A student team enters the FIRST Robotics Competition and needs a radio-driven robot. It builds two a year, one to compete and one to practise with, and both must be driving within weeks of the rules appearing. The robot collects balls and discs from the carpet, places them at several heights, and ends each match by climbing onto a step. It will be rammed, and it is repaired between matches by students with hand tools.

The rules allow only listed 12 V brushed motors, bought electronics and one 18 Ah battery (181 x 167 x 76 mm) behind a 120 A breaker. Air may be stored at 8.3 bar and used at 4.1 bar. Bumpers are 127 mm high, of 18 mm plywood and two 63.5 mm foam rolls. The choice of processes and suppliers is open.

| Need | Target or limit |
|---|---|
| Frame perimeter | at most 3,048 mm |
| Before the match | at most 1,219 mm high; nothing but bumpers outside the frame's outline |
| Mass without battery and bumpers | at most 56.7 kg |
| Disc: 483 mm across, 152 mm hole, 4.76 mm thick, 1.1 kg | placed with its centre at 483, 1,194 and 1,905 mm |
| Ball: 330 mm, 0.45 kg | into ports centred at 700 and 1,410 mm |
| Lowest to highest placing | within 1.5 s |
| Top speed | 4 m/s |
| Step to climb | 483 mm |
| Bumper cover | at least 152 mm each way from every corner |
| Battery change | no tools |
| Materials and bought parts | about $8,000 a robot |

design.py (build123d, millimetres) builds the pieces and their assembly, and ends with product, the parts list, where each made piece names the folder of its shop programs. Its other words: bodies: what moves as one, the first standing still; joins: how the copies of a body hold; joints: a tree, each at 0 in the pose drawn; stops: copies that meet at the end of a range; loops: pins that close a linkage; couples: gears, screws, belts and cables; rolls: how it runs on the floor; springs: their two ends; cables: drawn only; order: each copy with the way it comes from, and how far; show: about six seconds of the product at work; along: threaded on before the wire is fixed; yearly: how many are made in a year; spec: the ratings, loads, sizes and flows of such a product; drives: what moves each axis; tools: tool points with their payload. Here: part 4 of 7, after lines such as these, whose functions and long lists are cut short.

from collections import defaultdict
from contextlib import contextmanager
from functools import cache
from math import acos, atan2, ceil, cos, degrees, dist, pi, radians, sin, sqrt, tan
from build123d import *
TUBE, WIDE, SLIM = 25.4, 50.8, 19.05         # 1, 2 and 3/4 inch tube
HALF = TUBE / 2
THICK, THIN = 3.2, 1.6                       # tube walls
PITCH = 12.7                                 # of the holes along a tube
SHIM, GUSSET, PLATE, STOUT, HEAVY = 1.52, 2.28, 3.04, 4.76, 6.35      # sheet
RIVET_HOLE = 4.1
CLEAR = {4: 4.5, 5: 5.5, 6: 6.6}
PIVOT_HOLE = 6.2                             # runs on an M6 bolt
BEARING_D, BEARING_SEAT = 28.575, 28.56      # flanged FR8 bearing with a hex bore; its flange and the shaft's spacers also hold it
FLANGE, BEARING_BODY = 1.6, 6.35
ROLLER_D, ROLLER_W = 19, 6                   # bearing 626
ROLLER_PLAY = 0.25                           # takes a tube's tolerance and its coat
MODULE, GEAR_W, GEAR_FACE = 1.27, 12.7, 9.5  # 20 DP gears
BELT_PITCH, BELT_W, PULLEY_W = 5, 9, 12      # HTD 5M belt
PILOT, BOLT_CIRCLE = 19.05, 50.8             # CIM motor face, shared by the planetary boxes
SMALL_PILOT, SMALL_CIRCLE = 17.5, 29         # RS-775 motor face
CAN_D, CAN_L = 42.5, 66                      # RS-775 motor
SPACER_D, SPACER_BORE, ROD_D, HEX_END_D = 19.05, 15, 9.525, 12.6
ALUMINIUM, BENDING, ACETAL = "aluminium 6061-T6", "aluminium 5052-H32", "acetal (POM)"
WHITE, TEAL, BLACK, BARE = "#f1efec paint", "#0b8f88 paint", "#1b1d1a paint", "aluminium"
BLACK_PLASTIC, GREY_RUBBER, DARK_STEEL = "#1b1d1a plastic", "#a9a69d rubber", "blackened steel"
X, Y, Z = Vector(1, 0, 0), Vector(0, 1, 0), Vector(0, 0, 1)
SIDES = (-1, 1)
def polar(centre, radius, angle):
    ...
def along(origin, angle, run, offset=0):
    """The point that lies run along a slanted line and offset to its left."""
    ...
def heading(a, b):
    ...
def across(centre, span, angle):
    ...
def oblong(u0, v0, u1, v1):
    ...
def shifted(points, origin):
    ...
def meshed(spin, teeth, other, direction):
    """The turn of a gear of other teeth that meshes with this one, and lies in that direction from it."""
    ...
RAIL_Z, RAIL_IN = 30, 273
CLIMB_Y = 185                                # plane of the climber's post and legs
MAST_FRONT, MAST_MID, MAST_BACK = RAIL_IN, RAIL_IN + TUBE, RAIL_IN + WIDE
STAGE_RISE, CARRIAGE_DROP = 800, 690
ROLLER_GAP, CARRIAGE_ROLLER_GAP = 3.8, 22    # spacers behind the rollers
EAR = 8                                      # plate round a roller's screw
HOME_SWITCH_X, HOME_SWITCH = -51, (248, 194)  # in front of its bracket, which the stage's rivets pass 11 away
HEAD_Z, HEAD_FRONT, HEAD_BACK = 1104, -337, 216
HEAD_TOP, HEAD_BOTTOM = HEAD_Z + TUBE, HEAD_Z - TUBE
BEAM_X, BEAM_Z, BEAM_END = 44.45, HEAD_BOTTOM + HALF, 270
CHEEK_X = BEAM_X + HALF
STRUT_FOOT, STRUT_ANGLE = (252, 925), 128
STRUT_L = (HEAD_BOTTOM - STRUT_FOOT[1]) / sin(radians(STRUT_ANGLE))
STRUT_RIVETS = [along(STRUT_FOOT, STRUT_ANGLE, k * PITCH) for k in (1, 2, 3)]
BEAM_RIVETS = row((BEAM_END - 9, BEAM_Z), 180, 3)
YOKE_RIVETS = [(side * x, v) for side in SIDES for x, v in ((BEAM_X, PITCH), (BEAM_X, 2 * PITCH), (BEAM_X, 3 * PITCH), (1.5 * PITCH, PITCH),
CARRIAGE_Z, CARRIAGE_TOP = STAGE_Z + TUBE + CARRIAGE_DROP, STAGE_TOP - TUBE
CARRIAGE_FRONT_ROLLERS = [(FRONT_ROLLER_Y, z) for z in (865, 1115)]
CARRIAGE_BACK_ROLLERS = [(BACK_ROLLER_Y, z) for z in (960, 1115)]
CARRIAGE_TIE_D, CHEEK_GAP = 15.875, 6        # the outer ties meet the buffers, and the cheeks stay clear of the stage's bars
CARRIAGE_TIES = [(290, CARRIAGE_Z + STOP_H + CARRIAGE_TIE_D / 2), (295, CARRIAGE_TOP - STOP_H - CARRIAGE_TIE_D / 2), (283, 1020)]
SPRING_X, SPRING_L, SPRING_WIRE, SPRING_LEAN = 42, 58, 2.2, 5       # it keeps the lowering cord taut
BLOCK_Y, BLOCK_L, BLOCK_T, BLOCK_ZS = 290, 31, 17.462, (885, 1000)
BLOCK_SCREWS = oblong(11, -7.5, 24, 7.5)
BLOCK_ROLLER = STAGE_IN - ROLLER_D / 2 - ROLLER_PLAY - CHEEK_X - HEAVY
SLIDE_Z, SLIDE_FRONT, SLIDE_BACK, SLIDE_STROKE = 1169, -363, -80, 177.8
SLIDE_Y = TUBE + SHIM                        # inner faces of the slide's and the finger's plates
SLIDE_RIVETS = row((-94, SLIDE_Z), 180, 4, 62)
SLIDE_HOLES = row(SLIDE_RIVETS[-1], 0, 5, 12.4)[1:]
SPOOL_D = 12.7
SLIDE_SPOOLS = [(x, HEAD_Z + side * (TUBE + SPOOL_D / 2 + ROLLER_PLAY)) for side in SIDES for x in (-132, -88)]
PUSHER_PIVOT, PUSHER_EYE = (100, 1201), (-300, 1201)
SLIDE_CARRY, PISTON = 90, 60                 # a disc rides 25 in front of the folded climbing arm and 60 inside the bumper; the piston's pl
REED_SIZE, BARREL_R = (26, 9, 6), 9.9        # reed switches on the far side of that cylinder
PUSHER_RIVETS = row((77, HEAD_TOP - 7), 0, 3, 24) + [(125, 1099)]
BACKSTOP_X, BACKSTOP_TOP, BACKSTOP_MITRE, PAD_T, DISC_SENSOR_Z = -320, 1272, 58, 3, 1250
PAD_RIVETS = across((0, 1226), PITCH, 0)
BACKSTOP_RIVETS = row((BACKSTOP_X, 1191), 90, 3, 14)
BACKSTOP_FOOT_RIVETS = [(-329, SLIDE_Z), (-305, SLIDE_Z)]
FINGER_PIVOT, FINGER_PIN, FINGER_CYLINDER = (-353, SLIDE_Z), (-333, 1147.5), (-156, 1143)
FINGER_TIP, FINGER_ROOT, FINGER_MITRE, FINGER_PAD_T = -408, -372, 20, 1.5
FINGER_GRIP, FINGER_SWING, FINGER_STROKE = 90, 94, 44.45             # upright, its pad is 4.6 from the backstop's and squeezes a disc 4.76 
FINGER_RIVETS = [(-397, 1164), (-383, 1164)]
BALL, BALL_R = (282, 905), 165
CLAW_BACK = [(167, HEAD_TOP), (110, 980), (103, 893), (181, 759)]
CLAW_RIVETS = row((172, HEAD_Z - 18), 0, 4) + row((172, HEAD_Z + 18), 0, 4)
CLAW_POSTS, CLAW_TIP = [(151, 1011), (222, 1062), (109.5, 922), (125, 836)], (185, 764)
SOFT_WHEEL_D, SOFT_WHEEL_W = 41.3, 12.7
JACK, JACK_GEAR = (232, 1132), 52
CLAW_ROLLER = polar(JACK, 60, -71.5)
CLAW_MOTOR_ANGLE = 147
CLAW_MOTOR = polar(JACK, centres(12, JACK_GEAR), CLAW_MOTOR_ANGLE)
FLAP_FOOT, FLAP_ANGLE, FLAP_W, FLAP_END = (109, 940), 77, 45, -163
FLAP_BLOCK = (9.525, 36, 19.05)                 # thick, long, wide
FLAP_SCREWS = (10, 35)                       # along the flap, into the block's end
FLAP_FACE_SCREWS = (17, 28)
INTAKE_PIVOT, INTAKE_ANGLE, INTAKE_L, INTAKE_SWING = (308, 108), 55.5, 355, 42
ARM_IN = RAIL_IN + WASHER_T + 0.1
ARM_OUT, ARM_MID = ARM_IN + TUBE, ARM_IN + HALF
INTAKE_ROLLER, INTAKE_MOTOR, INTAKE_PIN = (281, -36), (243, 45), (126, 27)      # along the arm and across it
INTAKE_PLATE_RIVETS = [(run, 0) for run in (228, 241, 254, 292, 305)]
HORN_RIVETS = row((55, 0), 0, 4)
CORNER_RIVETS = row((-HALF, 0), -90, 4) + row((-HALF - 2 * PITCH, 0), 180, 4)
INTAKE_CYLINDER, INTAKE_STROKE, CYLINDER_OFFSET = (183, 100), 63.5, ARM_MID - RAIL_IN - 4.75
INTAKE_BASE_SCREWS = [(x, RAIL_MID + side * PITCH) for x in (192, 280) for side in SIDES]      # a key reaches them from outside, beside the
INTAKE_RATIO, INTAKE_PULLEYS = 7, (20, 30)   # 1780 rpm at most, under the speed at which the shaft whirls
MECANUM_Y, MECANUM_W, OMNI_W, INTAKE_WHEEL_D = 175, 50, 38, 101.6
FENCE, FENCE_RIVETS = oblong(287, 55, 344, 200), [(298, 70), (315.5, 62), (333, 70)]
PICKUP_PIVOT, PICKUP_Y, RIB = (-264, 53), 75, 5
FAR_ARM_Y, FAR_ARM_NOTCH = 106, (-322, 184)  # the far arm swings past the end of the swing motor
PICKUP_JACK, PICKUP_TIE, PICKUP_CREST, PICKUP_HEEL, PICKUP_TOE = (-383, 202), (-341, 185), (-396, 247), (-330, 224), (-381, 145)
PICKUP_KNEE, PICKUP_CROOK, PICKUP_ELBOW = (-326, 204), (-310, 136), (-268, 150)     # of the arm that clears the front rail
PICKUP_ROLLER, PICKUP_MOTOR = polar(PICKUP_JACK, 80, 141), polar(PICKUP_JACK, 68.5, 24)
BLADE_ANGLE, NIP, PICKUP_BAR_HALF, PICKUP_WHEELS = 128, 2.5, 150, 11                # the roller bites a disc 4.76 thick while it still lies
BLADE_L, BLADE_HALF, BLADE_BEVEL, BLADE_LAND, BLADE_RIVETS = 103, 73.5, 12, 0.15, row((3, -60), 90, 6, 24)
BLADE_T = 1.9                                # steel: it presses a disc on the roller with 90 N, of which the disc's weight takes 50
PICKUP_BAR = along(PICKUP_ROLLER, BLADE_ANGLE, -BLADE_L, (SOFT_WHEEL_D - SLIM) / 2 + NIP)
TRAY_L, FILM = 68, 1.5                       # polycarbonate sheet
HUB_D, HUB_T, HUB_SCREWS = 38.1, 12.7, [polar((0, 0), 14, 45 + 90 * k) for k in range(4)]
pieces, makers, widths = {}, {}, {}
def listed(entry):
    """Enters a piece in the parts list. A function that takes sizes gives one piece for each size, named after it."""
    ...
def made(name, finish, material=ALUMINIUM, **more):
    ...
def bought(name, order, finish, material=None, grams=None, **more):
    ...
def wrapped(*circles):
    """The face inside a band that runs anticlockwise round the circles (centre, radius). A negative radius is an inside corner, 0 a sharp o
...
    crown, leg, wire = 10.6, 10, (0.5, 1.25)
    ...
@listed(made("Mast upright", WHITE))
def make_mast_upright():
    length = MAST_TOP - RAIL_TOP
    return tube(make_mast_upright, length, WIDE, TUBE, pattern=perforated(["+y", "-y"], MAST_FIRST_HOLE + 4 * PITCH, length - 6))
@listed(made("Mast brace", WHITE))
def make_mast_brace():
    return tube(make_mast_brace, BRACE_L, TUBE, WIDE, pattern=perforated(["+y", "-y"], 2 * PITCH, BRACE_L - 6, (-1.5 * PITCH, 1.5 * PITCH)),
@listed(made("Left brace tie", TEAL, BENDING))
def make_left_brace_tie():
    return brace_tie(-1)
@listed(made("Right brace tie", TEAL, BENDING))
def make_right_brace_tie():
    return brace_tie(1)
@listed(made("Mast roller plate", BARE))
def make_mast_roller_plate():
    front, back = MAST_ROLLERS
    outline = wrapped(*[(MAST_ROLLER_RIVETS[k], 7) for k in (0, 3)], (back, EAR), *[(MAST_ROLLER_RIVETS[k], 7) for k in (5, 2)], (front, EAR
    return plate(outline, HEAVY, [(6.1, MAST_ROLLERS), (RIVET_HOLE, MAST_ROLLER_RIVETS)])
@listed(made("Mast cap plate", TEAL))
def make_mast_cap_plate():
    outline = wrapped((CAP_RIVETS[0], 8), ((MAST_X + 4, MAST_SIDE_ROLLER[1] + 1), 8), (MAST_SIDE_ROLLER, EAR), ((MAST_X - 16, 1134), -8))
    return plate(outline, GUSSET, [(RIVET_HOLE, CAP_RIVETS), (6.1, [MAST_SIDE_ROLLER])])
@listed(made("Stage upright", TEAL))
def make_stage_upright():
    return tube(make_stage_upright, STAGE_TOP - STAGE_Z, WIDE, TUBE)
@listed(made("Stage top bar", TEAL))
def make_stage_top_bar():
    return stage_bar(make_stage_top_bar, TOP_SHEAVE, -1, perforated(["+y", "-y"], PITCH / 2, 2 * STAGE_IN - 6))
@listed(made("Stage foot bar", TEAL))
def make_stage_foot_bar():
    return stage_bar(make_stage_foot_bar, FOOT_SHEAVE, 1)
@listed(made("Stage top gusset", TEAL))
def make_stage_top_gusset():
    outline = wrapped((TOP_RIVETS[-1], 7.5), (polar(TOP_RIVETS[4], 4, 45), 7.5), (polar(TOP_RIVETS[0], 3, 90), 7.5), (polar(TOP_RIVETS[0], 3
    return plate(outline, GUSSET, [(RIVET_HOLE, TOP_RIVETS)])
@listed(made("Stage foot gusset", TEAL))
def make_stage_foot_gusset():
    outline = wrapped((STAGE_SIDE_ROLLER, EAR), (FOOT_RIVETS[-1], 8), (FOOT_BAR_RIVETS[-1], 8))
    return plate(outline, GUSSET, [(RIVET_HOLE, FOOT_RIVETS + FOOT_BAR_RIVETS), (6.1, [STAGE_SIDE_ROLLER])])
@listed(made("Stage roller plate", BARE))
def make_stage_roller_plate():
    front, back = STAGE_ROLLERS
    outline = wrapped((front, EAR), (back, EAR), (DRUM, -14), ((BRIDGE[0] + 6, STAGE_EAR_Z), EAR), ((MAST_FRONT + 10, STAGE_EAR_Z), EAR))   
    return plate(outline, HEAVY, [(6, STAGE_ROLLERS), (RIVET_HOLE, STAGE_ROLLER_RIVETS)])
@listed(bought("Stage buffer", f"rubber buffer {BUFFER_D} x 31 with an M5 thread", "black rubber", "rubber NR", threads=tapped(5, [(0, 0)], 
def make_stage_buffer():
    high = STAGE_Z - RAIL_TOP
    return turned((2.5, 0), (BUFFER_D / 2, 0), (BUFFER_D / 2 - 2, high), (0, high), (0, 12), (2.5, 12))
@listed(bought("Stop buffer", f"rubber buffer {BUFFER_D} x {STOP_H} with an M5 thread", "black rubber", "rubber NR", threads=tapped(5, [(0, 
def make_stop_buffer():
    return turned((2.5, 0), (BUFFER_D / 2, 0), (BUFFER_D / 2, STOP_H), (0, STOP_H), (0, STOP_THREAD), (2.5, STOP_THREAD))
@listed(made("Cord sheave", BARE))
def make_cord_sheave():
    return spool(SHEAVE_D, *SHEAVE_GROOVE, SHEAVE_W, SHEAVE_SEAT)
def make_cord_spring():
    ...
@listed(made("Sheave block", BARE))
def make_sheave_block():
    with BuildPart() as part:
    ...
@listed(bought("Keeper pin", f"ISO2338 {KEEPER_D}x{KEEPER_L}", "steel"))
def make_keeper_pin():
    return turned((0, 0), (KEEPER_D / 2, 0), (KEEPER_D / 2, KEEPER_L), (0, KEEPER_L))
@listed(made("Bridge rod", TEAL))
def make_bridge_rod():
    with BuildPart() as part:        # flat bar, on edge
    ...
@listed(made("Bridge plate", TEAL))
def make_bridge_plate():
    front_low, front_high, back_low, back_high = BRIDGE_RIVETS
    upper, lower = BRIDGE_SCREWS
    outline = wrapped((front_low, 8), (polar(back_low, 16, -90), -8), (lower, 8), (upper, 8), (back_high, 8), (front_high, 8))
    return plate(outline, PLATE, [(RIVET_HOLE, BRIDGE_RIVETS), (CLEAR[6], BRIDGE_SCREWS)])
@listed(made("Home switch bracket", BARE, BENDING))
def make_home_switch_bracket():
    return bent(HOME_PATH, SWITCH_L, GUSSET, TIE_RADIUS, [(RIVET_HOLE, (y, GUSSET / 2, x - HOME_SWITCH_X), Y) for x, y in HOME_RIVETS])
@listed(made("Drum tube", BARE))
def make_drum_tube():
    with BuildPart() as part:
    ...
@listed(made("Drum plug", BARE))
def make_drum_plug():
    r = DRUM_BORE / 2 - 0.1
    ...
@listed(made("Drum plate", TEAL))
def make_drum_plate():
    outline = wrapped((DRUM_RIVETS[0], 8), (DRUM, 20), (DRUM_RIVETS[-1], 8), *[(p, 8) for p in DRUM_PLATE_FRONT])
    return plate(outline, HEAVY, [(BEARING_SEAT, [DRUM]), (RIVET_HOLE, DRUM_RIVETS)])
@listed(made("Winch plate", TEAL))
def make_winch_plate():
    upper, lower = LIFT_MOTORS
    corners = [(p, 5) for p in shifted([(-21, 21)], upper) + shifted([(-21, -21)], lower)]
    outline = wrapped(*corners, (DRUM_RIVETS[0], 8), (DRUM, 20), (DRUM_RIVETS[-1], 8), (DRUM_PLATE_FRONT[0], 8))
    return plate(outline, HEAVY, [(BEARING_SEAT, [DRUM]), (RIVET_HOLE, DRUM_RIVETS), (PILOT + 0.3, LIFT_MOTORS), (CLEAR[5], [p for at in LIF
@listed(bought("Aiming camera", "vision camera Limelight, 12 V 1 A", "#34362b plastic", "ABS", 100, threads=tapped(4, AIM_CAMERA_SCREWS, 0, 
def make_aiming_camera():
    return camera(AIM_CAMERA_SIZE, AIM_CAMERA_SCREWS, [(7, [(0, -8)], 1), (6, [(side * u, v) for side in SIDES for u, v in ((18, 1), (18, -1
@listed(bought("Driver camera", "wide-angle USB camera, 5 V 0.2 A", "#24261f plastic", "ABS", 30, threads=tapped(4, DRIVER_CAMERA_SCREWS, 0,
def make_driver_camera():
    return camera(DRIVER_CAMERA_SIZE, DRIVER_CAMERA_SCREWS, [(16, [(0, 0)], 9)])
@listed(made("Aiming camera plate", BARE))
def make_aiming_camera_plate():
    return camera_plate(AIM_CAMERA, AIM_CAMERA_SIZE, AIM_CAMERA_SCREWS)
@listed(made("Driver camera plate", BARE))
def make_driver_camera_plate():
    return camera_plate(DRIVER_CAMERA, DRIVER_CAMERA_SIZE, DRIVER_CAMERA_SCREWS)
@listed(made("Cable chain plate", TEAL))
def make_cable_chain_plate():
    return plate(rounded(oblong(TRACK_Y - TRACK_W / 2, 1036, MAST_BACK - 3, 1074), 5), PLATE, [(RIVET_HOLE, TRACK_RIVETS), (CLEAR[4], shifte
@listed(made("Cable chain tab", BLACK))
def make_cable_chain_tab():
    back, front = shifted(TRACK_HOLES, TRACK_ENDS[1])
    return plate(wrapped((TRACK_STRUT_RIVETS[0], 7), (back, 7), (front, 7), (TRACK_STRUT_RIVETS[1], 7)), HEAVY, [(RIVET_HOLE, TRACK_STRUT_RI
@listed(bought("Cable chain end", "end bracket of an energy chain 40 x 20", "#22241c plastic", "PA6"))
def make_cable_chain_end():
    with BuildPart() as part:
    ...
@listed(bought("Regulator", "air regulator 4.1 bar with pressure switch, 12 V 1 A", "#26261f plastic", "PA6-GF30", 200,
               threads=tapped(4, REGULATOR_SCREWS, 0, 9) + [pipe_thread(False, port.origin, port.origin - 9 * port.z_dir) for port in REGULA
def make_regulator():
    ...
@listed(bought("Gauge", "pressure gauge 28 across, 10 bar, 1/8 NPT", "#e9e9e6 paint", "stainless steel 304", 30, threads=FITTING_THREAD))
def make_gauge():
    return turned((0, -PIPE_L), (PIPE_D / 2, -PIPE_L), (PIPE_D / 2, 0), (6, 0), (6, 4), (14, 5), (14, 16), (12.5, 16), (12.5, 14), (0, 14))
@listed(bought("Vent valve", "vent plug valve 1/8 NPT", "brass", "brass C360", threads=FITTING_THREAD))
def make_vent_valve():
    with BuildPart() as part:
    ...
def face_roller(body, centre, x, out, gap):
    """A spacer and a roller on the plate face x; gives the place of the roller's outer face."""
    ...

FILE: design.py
# ---------------------------------------------------------------- carriage and head
@listed(made("Head tube", WHITE))
def make_head_tube():
    return tube(make_head_tube, HEAD_BACK - HEAD_FRONT, WIDE, WIDE, pattern=[("-y", x - HEAD_FRONT, 19, RIVET_HOLE) for x in (-38, -12.6, 12.8)])


@listed(made("Carriage beam", WHITE))
def make_carriage_beam():
    return tube(make_carriage_beam, BEAM_END - TUBE)


@listed(made("Carriage strut", WHITE))
def make_carriage_strut():
    return tube(make_carriage_strut, STRUT_L, pattern=perforated(["+y", "-y", "+z", "-z"], PITCH, STRUT_L - 20), mitres=(0, STRUT_ANGLE - 90))


@listed(made("Carriage bar", WHITE))
def make_carriage_bar():
    return tube(make_carriage_bar, 2 * (BEAM_X - HALF))


@listed(made("Carriage yoke", TEAL))
def make_carriage_yoke():
    right = [((BEAM_X + 4, 8), 7), ((BEAM_X + 2, 3 * PITCH), 9), ((22, 32), -8)]
    return plate(wrapped(*right, *[((-u, v), r) for (u, v), r in reversed(right)]), GUSSET, [(RIVET_HOLE, YOKE_RIVETS)])


def block_screws(z):
    return shifted(BLOCK_SCREWS, (BLOCK_Y, z))


HOME_MAGNET = (HOME_SWITCH[0], HOME_SWITCH[1] + CARRIAGE_DROP)


def cheek_plate(*chin):
    (_, high_front), (low_back, high_back) = CARRIAGE_FRONT_ROLLERS, CARRIAGE_BACK_ROLLERS
    left, right, bottom, top = MAST_FRONT + 11, MAST_BACK - 10, CARRIAGE_Z + CHEEK_GAP + EAR, CARRIAGE_TOP - CHEEK_GAP - EAR
    outline = wrapped(((left, bottom), EAR), ((right, bottom), EAR), ((right + 18, 925), -10), (low_back, EAR), (high_back, EAR), ((right + 2 * EAR, 1133), -EAR), ((right, top), EAR), ((left, top), EAR), ((left - 2 * EAR, 1133), -EAR), (high_front, EAR),
                      (BEAM_RIVETS[-1], 9), ((257, 1050), -14), ((257, 975), -14), (STRUT_RIVETS[-1], 9), *chin)
    windows = [rounded(corners, 4) for corners in ([(272, 905), (314, 905), (314, 965)], [(270, 920), (306, 975), (282, 975)], [(296, 1020), (326, 1020), (326, 1070)], [(284, 1036), (322, 1100), (284, 1100)])]
    holes = [(6, CARRIAGE_FRONT_ROLLERS + CARRIAGE_BACK_ROLLERS), (RIVET_HOLE, BEAM_RIVETS + STRUT_RIVETS), (CLEAR[6], CARRIAGE_TIES), (CLEAR[5], [p for z in BLOCK_ZS for p in block_screws(z)]),
             (10, [(BLOCK_Y - ROLLER_GAP - ROLLER_W / 2, z) for z in BLOCK_ZS])]       # the last clear the side rollers
    return plate(outline, HEAVY, holes, windows)


@listed(made("Carriage cheek", BARE))
def make_carriage_cheek():
    return cheek_plate((STRUT_RIVETS[0], 9), ((250, 900), -8), (CARRIAGE_FRONT_ROLLERS[0], EAR))         # it passes behind the lift motors


@listed(made("Magnet cheek", BARE))
def make_magnet_cheek():
    return cheek_plate((HOME_MAGNET, EAR))


@listed(made("Roller block", BARE))
def make_roller_block():
    with BuildPart() as part:
        Box(BLOCK_T, TUBE, BLOCK_L, align=(Align.MIN, Align.CENTER, Align.MIN))
        with Locations((BLOCK_ROLLER, 0, 0)):
            add(tapped_hole(6, 0, 1, END_THREAD), mode=Mode.SUBTRACT)
        extrude(Plane.YZ * discs(5, [(v, u) for u, v in BLOCK_SCREWS]), amount=BLOCK_T, dir=X, mode=Mode.SUBTRACT)
    return part.part


def build_carriage():
    run, under = (Vector(0, *polar((0, 0), 1, STRUT_ANGLE + turn)) for turn in (0, 90))
    head = put(make_head_tube.name(), "carriage", running((HEAD_FRONT, 0, HEAD_Z), X, Z))
    for s in SIDES:
        beam = put(make_carriage_beam.name(), "carriage", running((s * BEAM_X, TUBE, BEAM_Z), Y, Z), Y)
        weld(beam, head, put(make_carriage_strut.name(), "carriage", running((s * BEAM_X, *STRUT_FOOT), run, under), -Z))
    put(make_carriage_bar.name(), "carriage", running(Vector(HALF - BEAM_X, *STRUT_FOOT) + run * PITCH, X, under), under)
    yoke = Plane(Vector(0, *STRUT_FOOT) + under * HALF, X, under).location
    put(make_carriage_yoke.name(), "carriage", yoke)
    rivets("carriage", [yoke * Pos(*p, GUSSET) for p in YOKE_RIVETS], GUSSET + THIN)
    face = CHEEK_X + HEAVY
    for s, maker in zip(SIDES, (make_magnet_cheek, make_carriage_cheek)):
        put(maker.name(), "carriage", crosswise(s * CHEEK_X, s, HEAVY), s * X)
        rivets("carriage", [line_x(p)(s * face, s) for p in BEAM_RIVETS + STRUT_RIVETS], HEAVY + THIN)
        for z in BLOCK_ZS:
            block = Plane((s * face, BLOCK_Y, z), s * X, Y).location
            put(make_roller_block.name(), "carriage", block, s * X)
            screws("carriage", [line_x(p)(s * CHEEK_X, -s) for p in block_screws(z)], 5, 16, make_cap_screw)
            line = line_y((s * (face + BLOCK_ROLLER), z))
            stack("carriage", line(BLOCK_Y, -1), ROLLER_GAP, make_roller.name(), spacer=make_bolt_spacer, way=s * X)
            screws("carriage", [line(BLOCK_Y - ROLLER_GAP - ROLLER_W, -1)], 6, 20)
        for centre in CARRIAGE_FRONT_ROLLERS + CARRIAGE_BACK_ROLLERS:
            screws("carriage", [face_roller("carriage", centre, s * face, s, CARRIAGE_ROLLER_GAP)], 6, 35)
    for k, tie in enumerate(CARRIAGE_TIES, 1):
        with bench(f"carriage tie {k}", Y, 60):
            rod = put(make_standoff.name(CARRIAGE_TIE_D, round(2 * CHEEK_X, 2), TEAL), "carriage", line_x(tie)(-CHEEK_X, 1))
            if tie == CARRIAGE_TIES[1]:
                joins.append([put(make_cord_spring.name(), "carriage", line_x(tie, SPRING_LEAN)(SPRING_X, 1)), rod, "tie"])
        for s in SIDES:
            screws("carriage", [line_x(tie)(s * face, s)], 6, 16)
    joins.append([put(make_magnet.name(), "carriage", line_x(HOME_MAGNET)(-CHEEK_X, 1)), "Magnet cheek-1", "glue"])


def pair(maker, body, points, inner, thickness, grip, middle=0, origin=(0, 0), angle=0):
    """Two like plates, inner to each side of the plane y = middle, riveted at points of their own."""
    names = []
    for s in SIDES:
        names.append(put(maker.name(), body, sideways(middle + s * inner, s, thickness, origin, angle), s * Y, 20))
        if points:
            rivets(body, [line_y(along(origin, angle, *p))(middle + s * (inner + thickness), s) for p in points], grip)
    return names


SLIDE_SPOOL_L = 2 * SLIDE_Y - 0.4
SLIDE_SPOOL_RIM = (SLIDE_SPOOL_L - WIDE) / 2 - ROLLER_PLAY


@listed(made("Slide spool", BLACK_PLASTIC, ACETAL))
def make_slide_spool():
    return spool(17.5, SPOOL_D, SLIDE_SPOOL_RIM, SLIDE_SPOOL_L)


@listed(made("Slide tube", WHITE))
def make_slide_tube():
    return tube(make_slide_tube, SLIDE_BACK - SLIDE_FRONT, WIDE, TUBE, pattern=[(wall, x - SLIDE_FRONT, 0, RIVET_HOLE) for wall in ("+y", "-y") for x, _ in [(-291, 0), *SLIDE_HOLES]])


@listed(made("Slide shim", WHITE))
def make_slide_shim():
    return plate(wrapped((SLIDE_RIVETS[-1], 7), (SLIDE_RIVETS[0], 7)), SHIM, [(RIVET_HOLE, SLIDE_RIVETS + SLIDE_HOLES)])


@listed(made("Slide plate", TEAL))
def make_slide_plate():
    low_front, low_back, high_front, high_back = SLIDE_SPOOLS
    outline = wrapped((SLIDE_RIVETS[-1], 7), (low_front, 7.5), ((-131, 1059), -4), ((-121, 1059), 5), ((-103, 1059), 5), ((-93, 1059), -4), (low_back, 7.5), ((-91, 1087), -4), ((-91, 1121), -4), (high_back, 7.5), (polar(SLIDE_RIVETS[0], 6, 0), 7))
    windows = [[(-272, 1162), (-226, 1132), (-226, 1162)], [(-219, 1160), (-219, 1132), (-175, 1132), (-175, 1142)], [(-144, 1160), (-122, 1146), (-100, 1146), (-100, 1160)],
               [(-197, 1113), (-173, 1097), (-154, 1113)], [(-166, 1094), (-146, 1112), (-129, 1094)], [(-141, 1113), (-123, 1094), (-105, 1113)], [(-117, 1093), (-102, 1093), (-102, 1109)]]
    return plate(outline, GUSSET, [(RIVET_HOLE, SLIDE_RIVETS + SLIDE_HOLES), (6.1, SLIDE_SPOOLS + [FINGER_CYLINDER])], [rounded(corners, 1.5) for corners in windows])


@listed(made("Finger cylinder plate", BARE))
def make_finger_cylinder_plate():
    return plate(wrapped((SLIDE_RIVETS[2], 7), (FINGER_CYLINDER, 9), (SLIDE_RIVETS[0], 7)), GUSSET, [(RIVET_HOLE, SLIDE_RIVETS[:3]), (6.1, [FINGER_CYLINDER])])


@listed(made("Backstop tube", TEAL))
def make_backstop_tube():
    return tube(make_backstop_tube, BACKSTOP_TOP - SLIDE_Z - HALF - HALF * tan(radians(BACKSTOP_MITRE)), WIDE, TUBE, holes=[("-z", DISC_SENSOR_Z - SLIDE_Z - HALF, 0, RIVET_HOLE)], mitres=(0, -BACKSTOP_MITRE))


@listed(made("Backstop plate", TEAL))
def make_backstop_plate():
    front, back = BACKSTOP_FOOT_RIVETS
    outline = wrapped((front, 6.5), (polar(back, 4, 0), 6.5), (PUSHER_EYE, 7.5), ((front[0] + 1, BACKSTOP_TOP - 9), 5))
    return plate(outline, GUSSET, [(RIVET_HOLE, BACKSTOP_RIVETS + BACKSTOP_FOOT_RIVETS), (6.1, [PUSHER_EYE])])


PAD_H, DISC_SENSOR_D = 88, 28


@listed(made("Backstop pad", "#25251f rubber", "rubber NR"))
def make_backstop_pad():
    return plate(rounded(oblong(-TUBE, BACKSTOP_TOP - PAD_H, TUBE, BACKSTOP_TOP), 1), PAD_T, [(DISC_SENSOR_D + 0.5, [(0, DISC_SENSOR_Z)]), (RIVET_HOLE, PAD_RIVETS)])


@listed(bought("Disc switch", "self-adhesive dome switch, 28 across, 5 V 10 mA", "#9c9c94 plastic", "ABS"))
def make_disc_switch():
    return turned((0, 0), (DISC_SENSOR_D / 2, 0), (DISC_SENSOR_D / 2, PAD_T - 0.5), (10, PAD_T + 0.5), (0, PAD_T + 1))


@listed(made("Pusher plate", TEAL))
def make_pusher_plate():
    outline = wrapped((PUSHER_RIVETS[0], 6.5), (PUSHER_RIVETS[3], 6.5), (PUSHER_RIVETS[2], 6.5), (PUSHER_PIVOT, 7.5))
    return plate(outline, GUSSET, [(RIVET_HOLE, PUSHER_RIVETS), (6.1, [PUSHER_PIVOT])])


@listed(made("Finger tube", BLACK))
def make_finger_tube():
    return tube(make_finger_tube, FINGER_ROOT - FINGER_TIP, WIDE, TUBE, mitres=(-FINGER_MITRE, 0))


@listed(made("Finger pad", "#25251f rubber", "rubber NR"))
def make_finger_pad():
    return plate(rounded(oblong(FINGER_TIP - 5, -TUBE, FINGER_ROOT, TUBE), 1), FINGER_PAD_T)


@listed(made("Finger shim", TEAL))
def make_finger_shim():
    return plate(wrapped(*[(p, 6.5) for p in FINGER_RIVETS]), SHIM, [(RIVET_HOLE, FINGER_RIVETS)])


@listed(made("Finger plate", TEAL))
def make_finger_plate():
    outline = wrapped(((-402, 1160), 4), ((-350, 1146), -6), (FINGER_PIN, 7), (FINGER_PIVOT, 8.5), ((-404, 1171), 4))
    return plate(outline, GUSSET, [(RIVET_HOLE, FINGER_RIVETS), (6.1, [FINGER_PIN]), (PIVOT_HOLE, [FINGER_PIVOT])])


@listed(bought("Reed switch", "reed switch on a self-adhesive saddle for a 19 bore cylinder, 5 V 10 mA", BLACK_PLASTIC, "PBT-GF30"))
def make_reed_switch():
    length, width, height = REED_SIZE
    with BuildPart() as part:
        with BuildSketch():
            add(rounded(oblong(0, -width / 2, BARREL_R + height, width / 2), 1))
            Circle(BARREL_R + 0.03, mode=Mode.SUBTRACT)
        extrude(amount=length / 2, both=True)
    return part.part


REED_XS = [PUSHER_PIVOT[0] - PISTON - stroke for stroke in (SLIDE_CARRY, SLIDE_STROKE)]


def fit_elbows(body, place, ports):
    for port in ports:
        elbows[body].append(place * port.location)
        put(make_elbow.name(), body, elbows[body][-1], travel=10)


def cylinder(bore, stroke, nose, barrel, rod, pivot, eye, y, way, out=0):
    """An air cylinder from its pivot to its rod's eye, with its ports up; out: how far the rod stands out."""
    angle, sizes = heading(pivot, eye), (bore, stroke, round(dist(pivot, eye) - out, 2), nose)
    place = line_y(pivot, angle)(y, -1 if eye[0] > pivot[0] else 1)
    parts = [copy(make_cylinder.name(*sizes), barrel, place), copy(make_piston_rod.name(*sizes), rod, line_y(eye, angle)(y, -1))]
    step(parts, way, 25)
    fit_elbows(barrel, place, air_ports(bore, nose))
    return parts


def eye_bolt(body, centre, middle, inner, outer, way, play=0.15):
    """A bolt across two plates, with a spacer on each side of a cylinder's eye."""
    line = line_y(centre)
    for s in SIDES:
        stack(body, line(middle + s * inner, -s), inner - TANG_W / 2 - play, spacer=make_bolt_spacer, way=way)
    bolts(body, [line(middle - outer, -1)], 6, 2 * outer, make_cap_screw, 6.1)


def linkage(name, on, driven, pivot, eye, y, span):
    """The joints of a cylinder that swings on one body and turns another."""
    hinge(f"{name} barrel", on, line_y(pivot)(y, 1))
    way = polar((0, 0), 1, heading(pivot, eye))
    slide(f"{name} rod", f"{name} barrel", (eye[0], y, eye[1]), (way[0], 0, way[1]), span)
    loops.append({"between": [f"{name} rod", driven], "at": [eye[0], y, eye[1]], "axis": list(Y)})

def fit_disc_slide():
    body, outer = "disc slide", SLIDE_Y + GUSSET
    with bench("disc slide", Z, 70):
        put(make_slide_tube.name(), body, running((SLIDE_FRONT, 0, SLIDE_Z), X, Z))
        pair(make_slide_shim, body, [], TUBE, SHIM, 0)
        pair(make_slide_plate, body, SLIDE_RIVETS[3:], SLIDE_Y, GUSSET, THIN + SHIM + GUSSET)
        pair(make_finger_cylinder_plate, body, SLIDE_RIVETS[:3], outer, GUSSET, THIN + SHIM + 2 * GUSSET)
        backstop = put(make_backstop_tube.name(), body, running((BACKSTOP_X, 0, SLIDE_Z + HALF), Z, X), Z)
        pair(make_backstop_plate, body, BACKSTOP_RIVETS + BACKSTOP_FOOT_RIVETS, TUBE, GUSSET, THIN + GUSSET)
        for part in (put(make_backstop_pad.name(), body, crosswise(BACKSTOP_X - HALF, -1, PAD_T), -X), put(make_disc_switch.name(), body, line_x((0, DISC_SENSOR_Z))(BACKSTOP_X - HALF, -1))):
            joins.append([part, backstop, "glue"])
        rivets(body, [line_x(p)(BACKSTOP_X - HALF - PAD_T + 1.2, -1) for p in PAD_RIVETS], PAD_T - 1.2 + THIN)      # their heads sink flush into the rubber
        with bench("finger", -X):
            finger = put(make_finger_tube.name(), "finger", running((FINGER_TIP, 0, SLIDE_Z - FINGER_PAD_T), X, Z))
            joins.append([put(make_finger_pad.name(), "finger", Pos(0, 0, SLIDE_Z + HALF - FINGER_PAD_T)), finger, "glue"])
            pair(make_finger_shim, "finger", [], TUBE, SHIM, 0)
            pair(make_finger_plate, "finger", FINGER_RIVETS, SLIDE_Y, GUSSET, THIN + SHIM + GUSSET)
        for s in SIDES:
            put(make_pivot_shim.name(), body, line_y(FINGER_PIVOT)(s * TUBE, s), Z)
        bolts(body, [line_y(FINGER_PIVOT)(-outer - 0.1, -1)], 6, 2 * outer + 0.2, make_cap_screw, 6.1)
        clamp = cylinder(14, FINGER_STROKE, 135, "finger barrel", "finger rod", FINGER_CYLINDER, FINGER_PIN, 0, -Z)
        eye_bolt(body, FINGER_CYLINDER, 0, SLIDE_Y, outer + GUSSET, -Z)
        eye_bolt("finger", FINGER_PIN, 0, SLIDE_Y, outer, -Z)
        for centre in SLIDE_SPOOLS[2:]:
            put(make_slide_spool.name(), body, line_y(centre)(-SLIDE_SPOOL_L / 2, 1), -Z)
        bolts(body, [line_y(p)(-outer, -1) for p in SLIDE_SPOOLS[2:]], 6, 2 * outer, make_cap_screw, 6.1)
    for centre in SLIDE_SPOOLS[:2]:
        put(make_slide_spool.name(), body, line_y(centre)(-SLIDE_SPOOL_L / 2, 1), -Z, 20)
    bolts(body, [line_y(p)(-outer, -1) for p in SLIDE_SPOOLS[:2]], 6, 2 * outer, make_cap_screw, 6.1)
    pair(make_pusher_plate, "carriage", PUSHER_RIVETS, TUBE, GUSSET, THIN + GUSSET)
    pusher = cylinder(19, SLIDE_STROKE, 335, "carriage", body, PUSHER_PIVOT, PUSHER_EYE, 0, Z)
    for x in REED_XS:
        joins.append([put(make_reed_switch.name(), "carriage", line_x((0, PUSHER_PIVOT[1]))(x, 1), Y), pusher[0], "glue"])
    eye_bolt("carriage", PUSHER_PIVOT, 0, TUBE, TUBE + GUSSET, Z, 0)
    eye_bolt(body, PUSHER_EYE, 0, TUBE, TUBE + GUSSET, Z, 0)
    slide(body, "carriage", (PUSHER_EYE[0], 0, PUSHER_EYE[1]), -X, [0, SLIDE_STROKE])
    hinge("finger", body, line_y(FINGER_PIVOT)(0, 1), [0, FINGER_SWING])
    linkage("finger", body, "finger", FINGER_CYLINDER, FINGER_PIN, 0, [0, FINGER_STROKE])
    drive(body, pusher, 105, 118, 450)           # 19 bore at 4.1 bar, pulling and pushing
    drive("finger", clamp, 1.1, 1.4, 400)        # 14 bore at 4.1 bar on a 22 mm arm; it grips a disc with 3 mm of its stroke left


@listed(bought("Pivot shim", "PTFE washer 6.2 x 12 x 1.4", "white plastic", "PTFE"))
def make_pivot_shim():
    return ring(12, 6.2, 1.4)


def claw_plate(lobes, holes, windows):
    root, knee, back, tip = CLAW_BACK
    with BuildSketch() as outline:
        with BuildLine():
            Line(root, knee)
            ThreePointArc(knee, back, tip)
            Line(tip, polar(BALL, BALL_R, 236))
            CenterArc(BALL, BALL_R, 236, -130)
            Polyline(polar(BALL, BALL_R, 106), CLAW_ROLLER, JACK, (HEAD_BACK, HEAD_TOP), root)
        make_face()
        add(wrapped((CLAW_ROLLER, 18), (JACK, 18)))
        add(discs(12.5, CLAW_POSTS[:2]))
        add(discs(16, [CLAW_TIP]))
        for lobe in lobes:
            add(lobe)
    cuts = [[(163, 1098), (134, 1021), (146, 1019)], [(170, 1077), (157, 1022), (186, 1047), (213, 1062), (213, 1077)], [(122, 990), (143, 1007), (130, 1011)]]
    holes = [(BEARING_SEAT, [JACK, CLAW_ROLLER]), (RIVET_HOLE, CLAW_RIVETS), (CLEAR[4], CLAW_POSTS), (CLEAR[6], [CLAW_TIP]), *holes]
    return plate(outline.sketch, PLATE, holes, [rounded(corners, 1.5) for corners in cuts] + windows)


@listed(made("Near claw plate", TEAL))
def make_near_claw_plate():
    return claw_plate([], [], [wrapped(*[(along(FLAP_FOOT, FLAP_ANGLE, run), 1.6) for run in (0.5, FLAP_W - 0.5)])])


def flap_block_screws():
    return [along(FLAP_FOOT, FLAP_ANGLE, run, -(FILM + FLAP_BLOCK[0]) / 2) for run in FLAP_SCREWS]


CLAW_MOTOR_SPIN = CLAW_MOTOR_ANGLE - 90


@listed(made("Far claw plate", TEAL))
def make_far_claw_plate():
    lobe = wrapped((CLAW_MOTOR, 21), ((190, HEAD_TOP - 10), 9), (JACK, 17))
    return claw_plate([lobe], [(SMALL_PILOT + 0.3, [CLAW_MOTOR]), (CLEAR[4], across(CLAW_MOTOR, SMALL_CIRCLE, CLAW_MOTOR_SPIN) + flap_block_screws())], [])


FLAP_FACE_HOLES = [(run, FLAP_BLOCK[2] / 2 + 3) for run in FLAP_FACE_SCREWS]


@listed(made("Ball flap", "#55574e plastic", "PC"))
def make_ball_flap():
    return plate(rounded(oblong(0, 0.5, FLAP_W, TUBE - FLAP_END), 1), FILM, [(CLEAR[4], FLAP_FACE_HOLES)])


@listed(made("Flap block", BLACK))
def make_flap_block():
    thick, long, wide = FLAP_BLOCK
    with BuildPart() as part:
        with Locations((FLAP_W / 2, wide / 2, thick / 2)):
            Box(long, wide, thick)
        extrude(discs(4, FLAP_FACE_HOLES), amount=thick, mode=Mode.SUBTRACT)
        extrude(Plane.XZ * discs(4, [(run, thick / 2) for run in FLAP_SCREWS]), amount=wide, dir=Y, mode=Mode.SUBTRACT)
    return part.part


def solid_tyre(holes=()):
    r = SOFT_WHEEL_D / 2
    return turned((0, 0), (r - 1, 0), (r, 1), (r, SOFT_WHEEL_W - 1), (r - 1, SOFT_WHEEL_W), (0, SOFT_WHEEL_W), hex_bore=True, holes=holes)


SOFT_WHEEL = "soft roller wheel 41.3 x 12.7, 12.7 hex bore"


@listed(bought("Claw tip wheel", f"{SOFT_WHEEL}, black", "#22231e rubber", "TPU", width=SOFT_WHEEL_W))
def make_claw_tip_wheel():
    return solid_tyre([(4, [polar((0, 0), 14, 50 + 120 * k) for k in range(3)], 0, SOFT_WHEEL_W)])


def soft_wheel(diameter, width):
    """A compliant wheel: rim and hub on six spokes."""
    r = diameter / 2
    with BuildPart() as part:
        add(turned((0, 0), (r - 0.8, 0), (r, 0.8), (r, width - 0.8), (r - 0.8, width), (0, width), hex_bore=True))
        for k in range(6):
            extrude(rounded([polar((0, 0), radius, 60 * k + turn) for radius, turn in ((10.5, 12), (r - 3.5, 7), (r - 3.5, 53), (10.5, 48))], 1), amount=width, dir=Z, mode=Mode.SUBTRACT)
    return part.part


@listed(bought("Claw wheel", "compliant wheel 50.8 x 25.4, 12.7 hex bore, grey", GREY_RUBBER, "TPU", width=TUBE))
def make_claw_wheel():
    return soft_wheel(WIDE, TUBE)


@listed(bought("Claw centre wheel", "compliant wheel 50.8 x 25.4, 12.7 hex bore, black", "#2c2e28 rubber", "TPU", width=TUBE))
def make_claw_centre_wheel():
    return soft_wheel(WIDE, TUBE)


CRADLE_L, CRADLE_WALL, CRADLE_SLIT, SHELF_L, SHELF_W, SHELF_H = 12, 2.6, 1.6, 58, 29, 26
CRADLE_BOLT = Plane((SHELF_W / 2, SHELF_H + 3.5, CRADLE_L / 2), z_dir=X)


@listed(made("Controller cradle", BLACK_PLASTIC, "ASA"))
def make_controller_cradle():
    half, slit = SHELF_W / 2, CRADLE_SLIT / 2
    with BuildPart() as part:
        extrude(discs(CAN_D + 2 * CRADLE_WALL), amount=CRADLE_L)
        extrude(rounded(oblong(-half, 0, half, SHELF_H + 10), 2), amount=CRADLE_L, dir=Z)
        extrude(discs(CAN_D), amount=CRADLE_L, mode=Mode.SUBTRACT)
        with Locations((0, SHELF_H - 1.5, (CRADLE_L + SHELF_L) / 2)):
            Box(SHELF_W, 3, SHELF_L - CRADLE_L)
        with BuildSketch(Plane.XZ):      # the slit, which also frees one jaw from the shelf
            Polygon((-slit, 0), (slit, 0), (slit, CRADLE_L), (half, CRADLE_L), (half, CRADLE_L + half + slit), (-slit, CRADLE_L), align=None)
        extrude(amount=-2 * SHELF_H, mode=Mode.SUBTRACT)
        extrude(CRADLE_BOLT * discs(CLEAR[4]), amount=-SHELF_W, mode=Mode.SUBTRACT)
    return part.part


@listed(bought("Small motor driver", "motor controller Victor SPX, 12 V, 60 A, 100 A peak", "#e2452c plastic", "ABS", 30))
def make_small_motor_driver():
    with BuildPart() as part:
        with Locations((0, SHELF_H + 5.5, (CRADLE_L + SHELF_L) / 2 + 0.3)):
            Box(SHELF_W - 3, 11, SHELF_L - CRADLE_L - 0.6)
        chamfer(part.edges().group_by(Axis.Y)[-1], 2)
    return part.part


def ride_driver(body, case, centre, y, way, up):
    """A motor controller on a printed cradle, clamped to the back of a motor that points toward way."""
    place = line_y(centre, up + 90 * way)(y, way)
    cradle = put(make_controller_cradle.name(), body, place, -way * Y, 20)
    bolts(body, [place * CRADLE_BOLT.location], 4, SHELF_W)
    joins.extend([[cradle, case, "clamp"], [put(make_small_motor_driver.name(), body, place, Plane(place).y_dir, 15), cradle, "glue"]])      # foam tape and a cable tie


def small_motor(body, rotor, centre, spin, y, through):
    """A bare motor on the inner face y of a plate, its shaft toward +y."""
    face = line_y(centre, spin)(y, 1)
    parts = motor(make_small_motor.name(), make_small_motor_shaft.name(), body, rotor, face)
    screws(body, [face * Pos(*p, through) for p in SMALL_HOLES], 4, 8)
    hinge(rotor, body, face)
    return parts


def fit_claw():
    body, outer, jack, roller = "carriage", TUBE + PLATE, line_y(JACK), line_y(CLAW_ROLLER)
    flap = Plane(Vector(FLAP_FOOT[0], TUBE, FLAP_FOOT[1]), Vector(cos(radians(FLAP_ANGLE)), 0, sin(radians(FLAP_ANGLE))), Vector(sin(radians(FLAP_ANGLE)), 0, -cos(radians(FLAP_ANGLE)))).location
    plates = {1: put(make_far_claw_plate.name(), body, sideways(TUBE, 1, PLATE), Y)}
    for post in CLAW_POSTS:
        put(make_standoff.name(7.938, WIDE, BLACK), body, line_y(post)(TUBE, -1))
    hex_shaft(body, line_y(CLAW_TIP)(TUBE, -1), WIDE)      # it stands still, so that the ball can't roll out between tip and roller
    stack(body, line_y(CLAW_TIP)(TUBE, -1), make_claw_tip_wheel.name(), WIDE - 2 * SOFT_WHEEL_W, make_claw_tip_wheel.name(), travel=55)
    put(make_flap_block.name(), body, flap * Pos(0, 0, FILM / 2), -Y)
    screws(body, [line_y(p)(outer, 1) for p in flap_block_screws()], 4, 10)
    plates[-1] = put(make_near_claw_plate.name(), body, sideways(-TUBE, -1, PLATE), -Y)
    put(make_ball_flap.name(), body, flap * Pos(0, 0, -FILM / 2), -Y, 60)
    screws(body, [flap * Pos(*p, -FILM / 2) * Rot(180, 0, 0) for p in FLAP_FACE_HOLES], 4, 10)
    for s in SIDES:
        rivets(body, [line_y(p)(s * outer, s) for p in CLAW_RIVETS], PLATE + THIN)
        screws(body, [line_y(p)(s * outer, s) for p in CLAW_POSTS], 4, 12)
        screws(body, [line_y(CLAW_TIP)(s * outer, s)], 6, 12)
        bearing(body, plates[s], "claw jackshaft", jack(s * outer, s))
        bearing(body, plates[s], "claw roller", roller(s * outer, s))
    parts = small_motor(body, "claw motor", CLAW_MOTOR, CLAW_MOTOR_SPIN, TUBE, PLATE)
    ride_driver(body, parts[0], CLAW_MOTOR, TUBE - CAN_L, 1, 100)
    start, inner = outer + FLANGE, outer - BEARING_BODY
    pinion = put(make_pinion.name(5), "claw motor", line_y(CLAW_MOTOR, meshed(0, JACK_GEAR, PINION_TEETH, CLAW_MOTOR_ANGLE))(start + (GEAR_W - GEAR_FACE) / 2, 1))
    joins.append([pinion, parts[1], "press"])
    hex_shaft("claw jackshaft", jack(-start - PULLEY_W, 1), 2 * start + PULLEY_W + GEAR_W)
    gear, = stack("claw jackshaft", jack(start, 1), make_gear.name(JACK_GEAR))
    first, = stack("claw jackshaft", jack(-start, -1), make_pulley.name(18))
    end_screw("claw jackshaft", jack(start + GEAR_W, 1))
    end_screw("claw jackshaft", jack(-start - PULLEY_W, -1))
    stack("claw roller", roller(-inner, 1), inner - HALF, make_claw_centre_wheel.name(), inner - HALF, way=X)
    end = start + PULLEY_W + TUBE
    hex_shaft("claw roller", roller(-end, 1), 2 * end)
    second, = stack("claw roller", roller(-start, -1), make_pulley.name(18))
    stack("claw roller", roller(start, 1), PULLEY_W)
    belted(body, "claw jackshaft", "claw roller", [first, second], (18, 18), CLAW_ROLLER, JACK, -start - PULLEY_W / 2)
    for s in SIDES:
        stack("claw roller", roller(s * (start + PULLEY_W), s), make_claw_wheel.name())
        end_screw("claw roller", roller(s * end, s))
    hinge("claw jackshaft", body, jack(outer, 1))
    hinge("claw roller", body, roller(outer, 1))
    geared("claw motor", "claw jackshaft", -JACK_GEAR / PINION_TEETH, [pinion, gear])
    drive("claw roller", parts, 0.64, 2.2, 25900)        # at 30 A and at 100 A


# ---------------------------------------------------------------- ball intake
ARM_TAIL = 13


def on_arm(point):
    return along(INTAKE_PIVOT, INTAKE_ANGLE, *point)


@listed(made("Intake arm", WHITE))
def make_intake_arm():
    return tube(make_intake_arm, INTAKE_L + ARM_TAIL)


@listed(made("Intake crossbar", WHITE))
def make_intake_crossbar():
    return tube(make_intake_crossbar, 2 * ARM_IN)


@listed(made("Intake corner gusset", TEAL))
def make_intake_corner_gusset():
    outline = wrapped((CORNER_RIVETS[0], 7), (CORNER_RIVETS[-1], 7), ((-HALF - 13, -13), -6), (CORNER_RIVETS[3], 7))
    return plate(outline, GUSSET, [(RIVET_HOLE, CORNER_RIVETS)])


@listed(made("Intake motor plate", TEAL))
def make_intake_motor_plate():
    lugs = shifted(BOX_HOLES, INTAKE_MOTOR)
    outline = wrapped((polar(INTAKE_PLATE_RIVETS[0], 4, -90), 8), (INTAKE_ROLLER, 19), (polar(INTAKE_PLATE_RIVETS[-1], 4, 0), 9), (lugs[0], 7), (INTAKE_MOTOR, 24), (lugs[1], 7))
    return plate(outline, PLATE, [(RIVET_HOLE, INTAKE_PLATE_RIVETS), (BEARING_SEAT, [INTAKE_ROLLER]), (PILOT + 0.3, [INTAKE_MOTOR]), (CLEAR[5], lugs)], [rounded([(270, 15), (296, 15), (270, 44)], 3)])


@listed(made("Intake bearing plate", TEAL))
def make_intake_bearing_plate():
    outline = wrapped((INTAKE_PLATE_RIVETS[0], 8), (INTAKE_ROLLER, 19), (INTAKE_PLATE_RIVETS[-1], 8))
    return plate(outline, PLATE, [(RIVET_HOLE, INTAKE_PLATE_RIVETS), (BEARING_SEAT, [INTAKE_ROLLER])])


@listed(made("Intake horn", BARE))
def make_intake_horn():
    return plate(wrapped((HORN_RIVETS[0], 6.5), (HORN_RIVETS[-1], 6.5), (INTAKE_PIN, 8)), GUSSET, [(RIVET_HOLE, HORN_RIVETS), (6.1, [INTAKE_PIN])])


@listed(made("Intake base plate", TEAL))
def make_intake_base_plate():
    outline = wrapped((INTAKE_BASE_SCREWS[0], 8), (INTAKE_BASE_SCREWS[-2], 8), (INTAKE_PIVOT, 11), ((245, 112), -25), (INTAKE_CYLINDER, 9))
    return plate(outline, HEAVY, [(5, INTAKE_BASE_SCREWS), (6, [INTAKE_PIVOT, INTAKE_CYLINDER])])


@listed(made("Ball fence", BLACK))
def make_ball_fence():
    return plate(rounded(FENCE, 2), GUSSET, [(RIVET_HOLE, FENCE_RIVETS)])


def barrel(radius, length):
    """A barrel-shaped roller about Z."""
    with BuildPart() as part:
        with BuildSketch(Plane.XZ):
            with BuildLine():
                ThreePointArc((0.6 * radius, -length / 2), (radius, 0), (0.6 * radius, length / 2))
                Polyline((0.6 * radius, length / 2), (0, length / 2), (0, -length / 2), (0.6 * radius, -length / 2))
            make_face()
        revolve(axis=Axis.Z)
    return part.part


MECANUM, MECANUM_ROLLER = "mecanum wheel 101.6, 12.7 hex bore", (11.5, 54)
OMNI, OMNI_ROLLER = "double omni wheel 101.6, 12.7 hex bore", (8, 21)


def mecanum_rollers(hand):
    return [Pos(0, 0, MECANUM_W / 2) * Rot(0, 0, 60 * k) * Pos(INTAKE_WHEEL_D / 2 - MECANUM_ROLLER[0], 0, 0) * Rot(45 * hand, 0, 0) for k in range(6)]


def omni_rollers():
    return [Pos(0, 0, OMNI_W / 2 + side * 9) * Rot(0, 0, 45 * k + 11.25 * side) * Pos(INTAKE_WHEEL_D / 2 - OMNI_ROLLER[0], 0, 0) * Rot(90, 0, 0) for side in SIDES for k in range(8)]


def roller_hub(profile, rollers, radius, length):
    """The hub of a wheel, with a pocket for each of its rollers; these are drawn fast in it."""
    with BuildPart() as part:
        add(turned(*profile, hex_bore=True, holes=[(5, [polar((0, 0), 18, 30 + 60 * k) for k in range(6)], 0, profile[-1][1])]))
        with Locations(*rollers):
            Cylinder(radius, length, mode=Mode.SUBTRACT)
    return part.part


@listed(lambda hand: bought(f"{'Left' if hand < 0 else 'Right'} mecanum hub", MECANUM, BLACK_PLASTIC, "PA6-GF30", width=MECANUM_W))
def make_mecanum_hub(hand):
    return roller_hub([(0, 0), (24, 0), (33, 8), (33, MECANUM_W - 8), (24, MECANUM_W), (0, MECANUM_W)], mecanum_rollers(hand), *MECANUM_ROLLER)


@listed(bought("Mecanum roller", MECANUM, "#7d7d73 rubber", "TPU"))
def make_mecanum_roller():
    return barrel(*MECANUM_ROLLER)


@listed(bought("Omni hub", OMNI, BLACK_PLASTIC, "PA6-GF30", 90, width=OMNI_W))
def make_omni_hub():
    return roller_hub([(0, 0), (12, 0), (14, 4), (45, 4), (45, OMNI_W - 4), (14, OMNI_W - 4), (12, OMNI_W), (0, OMNI_W)], omni_rollers(), *OMNI_ROLLER)


@listed(bought("Omni roller", OMNI, "#7d7d73 rubber", "TPU"))
def make_omni_roller():
    return barrel(*OMNI_ROLLER)


def fit_intake_bases():
    for s in SIDES:
        put(make_intake_base_plate.name(), "frame", sideways(s * RAIL_IN, -s, HEAVY), -s * Y)
        rail_screws(INTAKE_BASE_SCREWS, s)

def fit_ball_intake():
    body, roller, outer = "ball intake", "intake roller", ARM_OUT + PLATE
    run, up = (Vector(cos(radians(INTAKE_ANGLE + turn)), 0, sin(radians(INTAKE_ANGLE + turn))) for turn in (0, 90))
    root, pin, shaft = Vector(INTAKE_PIVOT[0], 0, INTAKE_PIVOT[1]), on_arm(INTAKE_PIN), line_y(on_arm(INTAKE_ROLLER))
    with bench("ball intake", Z):
        top = root + run * (INTAKE_L - HALF)
        put(make_intake_crossbar.name(), body, running(top - Y * ARM_IN, Y, up))
        for s, maker in zip(SIDES, (make_intake_motor_plate, make_intake_bearing_plate)):
            put(make_intake_arm.name(), body, running(root - run * ARM_TAIL + Y * s * ARM_MID, run, up), s * Y)
            face = Plane(top + Y * s * ARM_OUT + up * HALF, s * Y, up)
            put(make_intake_corner_gusset.name(), body, face.location if s < 0 else (face.location * Pos(0, 0, GUSSET) * Rot(180, 0, 0)), up)
            rivets(body, [face.location * Pos(u, -s * v, GUSSET) for u, v in CORNER_RIVETS], GUSSET + THIN)
            pair(make_intake_horn, body, HORN_RIVETS, HALF, GUSSET, GUSSET + THIN, s * ARM_MID, INTAKE_PIVOT, INTAKE_ANGLE)
            seat = put(maker.name(), body, sideways(s * ARM_OUT, s, PLATE, INTAKE_PIVOT, INTAKE_ANGLE), s * Y)
            rivets(body, [line_y(on_arm(p))(s * outer, s) for p in INTAKE_PLATE_RIVETS], PLATE + THIN)
            bearing(body, seat, roller, shaft(s * outer, s))
        down, inner, start = -up, outer - BEARING_BODY, outer + FLANGE
        for y, hub, spin, rollers in ((-MECANUM_Y, make_mecanum_hub.name(-1), make_mecanum_roller, mecanum_rollers(-1)), (0, make_omni_hub.name(), make_omni_roller, omni_rollers()), (MECANUM_Y, make_mecanum_hub.name(1), make_mecanum_roller, mecanum_rollers(1))):
            first = -inner if y < 0 else last
            stack(roller, shaft(first, 1), y - widths[hub] / 2 - first, way=down)
            place, last = shaft(y - widths[hub] / 2, 1), y + widths[hub] / 2
            step([copy(hub, roller, place), *[copy(spin.name(), roller, place * at) for at in rollers]], down)
        stack(roller, shaft(last, 1), inner - last, way=down)
        hex_shaft(roller, shaft(start, -1), 2 * start + PULLEY_W)
        large, = stack(roller, shaft(-start, -1), make_pulley.name(INTAKE_PULLEYS[1]))
        end_screw(roller, shaft(start, 1))
        end_screw(roller, shaft(-start - PULLEY_W, -1))
        output = line_y(on_arm(INTAKE_MOTOR), INTAKE_ANGLE)
        parts = planetary(INTAKE_RATIO, body, "intake motor", output(-ARM_OUT, -1), PLATE, PLATE + FLANGE + PULLEY_W)
        ride_driver(body, parts[0], on_arm(INTAKE_MOTOR), box_length(INTAKE_RATIO) + CAN_L - ARM_OUT, -1, 110)
        _, small = on_output("intake motor", output(-ARM_OUT, -1), PLATE + FLANGE, make_pulley.name(INTAKE_PULLEYS[0]))
        end_screw("intake motor", output(-start - PULLEY_W, -1))
        belted(body, "intake motor", roller, [small, large], INTAKE_PULLEYS[::-1], on_arm(INTAKE_ROLLER), on_arm(INTAKE_MOTOR), -start - PULLEY_W / 2)
    for s in SIDES:
        name, pivot, tail, eye = "near intake" if s < 0 else "far intake", line_y(INTAKE_PIVOT), line_y(INTAKE_CYLINDER), line_y(pin)
        put(make_nylon_washer.name(), "frame", pivot(s * RAIL_IN, s), X, 20)
        bolts("frame", [pivot(s * (ARM_OUT + 0.1), s)], 6, ARM_OUT + 0.1 - RAIL_IN + HEAVY, hole=PIVOT_HOLE)
        # Both cylinders lie on the -y side of their base plates, since the mast's brace stands on the far rail.
        face = -RAIL_IN if s < 0 else RAIL_IN - HEAVY
        y = face - CYLINDER_OFFSET - TANG_W / 2
        stack("frame", tail(face, -1), CYLINDER_OFFSET - 0.1, spacer=make_bolt_spacer, way=Z)
        air = cylinder(19, INTAKE_STROKE, 110, f"{name} barrel", f"{name} rod", INTAKE_CYLINDER, pin, y, Z, INTAKE_STROKE)
        bolts("frame", [tail(y - TANG_W / 2 - 0.1, -1)], 6, CYLINDER_OFFSET + TANG_W + 0.1 + HEAVY)
        if s < 0:
            eye_bolt(body, pin, y, HALF, HALF + GUSSET, up)
            near = air
        else:
            stack(body, eye(ARM_IN, 1), TUBE, spacer=make_bolt_spacer, way=up)
            stack(body, eye(ARM_IN - GUSSET, -1), ARM_IN - GUSSET - y - TANG_W / 2 - 0.1, spacer=make_bolt_spacer, way=up)
            bolts(body, [eye(ARM_OUT + GUSSET, 1)], 6, ARM_OUT + GUSSET - y + TANG_W / 2 + 0.1, make_cap_screw, 6.1)
        linkage(name, "frame", body, INTAKE_CYLINDER, pin, y, [-INTAKE_STROKE, 0])
        put(make_ball_fence.name(), "frame", sideways(s * (CLIMB_Y - HALF), -s, GUSSET), -s * Y, 20)
        rivets("frame", [line_y(p)(s * (CLIMB_Y - HALF - GUSSET), -s) for p in FENCE_RIVETS], GUSSET + THICK)
    hinge(body, "frame", line_y(INTAKE_PIVOT)(0, 1), [0, INTAKE_SWING], -Y)      # a ball lifts it against the air in its cylinders
    hinge(roller, body, shaft(outer, 1))
    hinge("intake motor", body, output(-ARM_OUT, 1))
    drive(body, near, 14, 21, 90)
    drive(roller, parts, 1.6, 5.2, 10700)        # at 30 A and at 100 A


# ---------------------------------------------------------------- disc pick-up
def round_bar(side):
    return rounded([polar(PICKUP_BAR, side / sqrt(2), BLADE_ANGLE + 45 + 90 * k) for k in range(4)], 0)


PIVOT_BOSS = (PICKUP_PIVOT, 20.5)
PIVOT_HOLES = [(SPACER_BORE, [PICKUP_PIVOT]), (CLEAR[4], shifted(HUB_SCREWS, PICKUP_PIVOT))]


def pickup_arm(*wrist):
    """It reaches from the pivot over the front rail."""
    return wrapped((PICKUP_HEEL, 6), *wrist, (PICKUP_CROOK, -20), (PICKUP_PIVOT, 15), (PICKUP_ELBOW, 8))


def on_pickup_bar(faces, bosses, holes):
    """A plate that is welded round the bar, and screwed to the tie."""
    with BuildSketch() as web:
        add(faces)
        add(round_bar(SLIM + 2 * GUSSET + 1))
        for centre, radius in ((PICKUP_TIE, 7), *bosses):
            add(discs(2 * radius, [centre]))
    return plate(web.sketch, PLATE, [(CLEAR[5], [PICKUP_TIE]), *holes], [round_bar(SLIM + 0.3)])


def pickup_plate(arms, boss, holes):
    """A truss of ribs round the jackshaft's bearing."""
    brow = polar(PICKUP_ROLLER, 15, 80)
    nodes = [PICKUP_ROLLER, PICKUP_BAR, PICKUP_TOE, PICKUP_TIE, PICKUP_HEEL, PICKUP_CREST]
    with BuildSketch() as truss:
        add(wrapped(*[(node, RIB / 2) for node in (*nodes[:-1], brow)]))
        add([rounded([PICKUP_JACK, a, b], 2, RIB / 2) for a, b in zip(nodes, nodes[1:] + nodes[:1]) if a != PICKUP_BAR], mode=Mode.SUBTRACT)
    return on_pickup_bar([*truss.faces(), *arms], [(PICKUP_ROLLER, 17.5), (PICKUP_JACK, 18.5), boss], [(BEARING_SEAT, [PICKUP_JACK, PICKUP_ROLLER]), *holes])


@listed(made("Near pickup plate", BARE))
def make_near_pickup_plate():
    return pickup_plate([pickup_arm((PICKUP_KNEE, 6))], PIVOT_BOSS, PIVOT_HOLES)


PICKUP_MOTOR_SPIN = 114


@listed(made("Far pickup plate", BARE))
def make_far_pickup_plate():
    return pickup_plate([], (PICKUP_MOTOR, 21), [(SMALL_PILOT + 0.3, [PICKUP_MOTOR]), (CLEAR[4], across(PICKUP_MOTOR, SMALL_CIRCLE, PICKUP_MOTOR_SPIN))])


@listed(made("Far pickup arm", BARE))
def make_far_pickup_arm():
    return on_pickup_bar([pickup_arm((PICKUP_BAR, 11), (FAR_ARM_NOTCH, -5))], [PIVOT_BOSS], PIVOT_HOLES)


@listed(made("Pickup bar", BARE))
def make_pickup_bar():
    return tube(make_pickup_bar, 2 * PICKUP_BAR_HALF, SLIM, SLIM)


@listed(made("Pickup hub", BARE))
def make_pickup_hub():
    return turned((0, 0), (HUB_D / 2, 0), (HUB_D / 2, HUB_T), (0, HUB_T), hex_bore=True, holes=[(4, HUB_SCREWS, 0, HUB_T)])


def blade(length, thickness):
    return plate(rounded(oblong(-SLIM / 2, -BLADE_HALF, length, BLADE_HALF), 3), thickness, [(RIVET_HOLE, BLADE_RIVETS)])


@listed(made("Pickup blade", "stainless steel", "stainless steel 304"))
def make_pickup_blade():
    with BuildPart() as part:        # its feather edge lies under the roller, which draws a disc onto it
        add(blade(BLADE_L, BLADE_T))
        split(bisect_by=Plane((BLADE_L, 0, BLADE_LAND), z_dir=(sin(radians(BLADE_BEVEL)), 0, cos(radians(BLADE_BEVEL)))), keep=Keep.BOTTOM)
    return part.part


@listed(made("Disc stop", "white plastic", "PC"))
def make_disc_stop():
    return blade(TRAY_L, FILM)
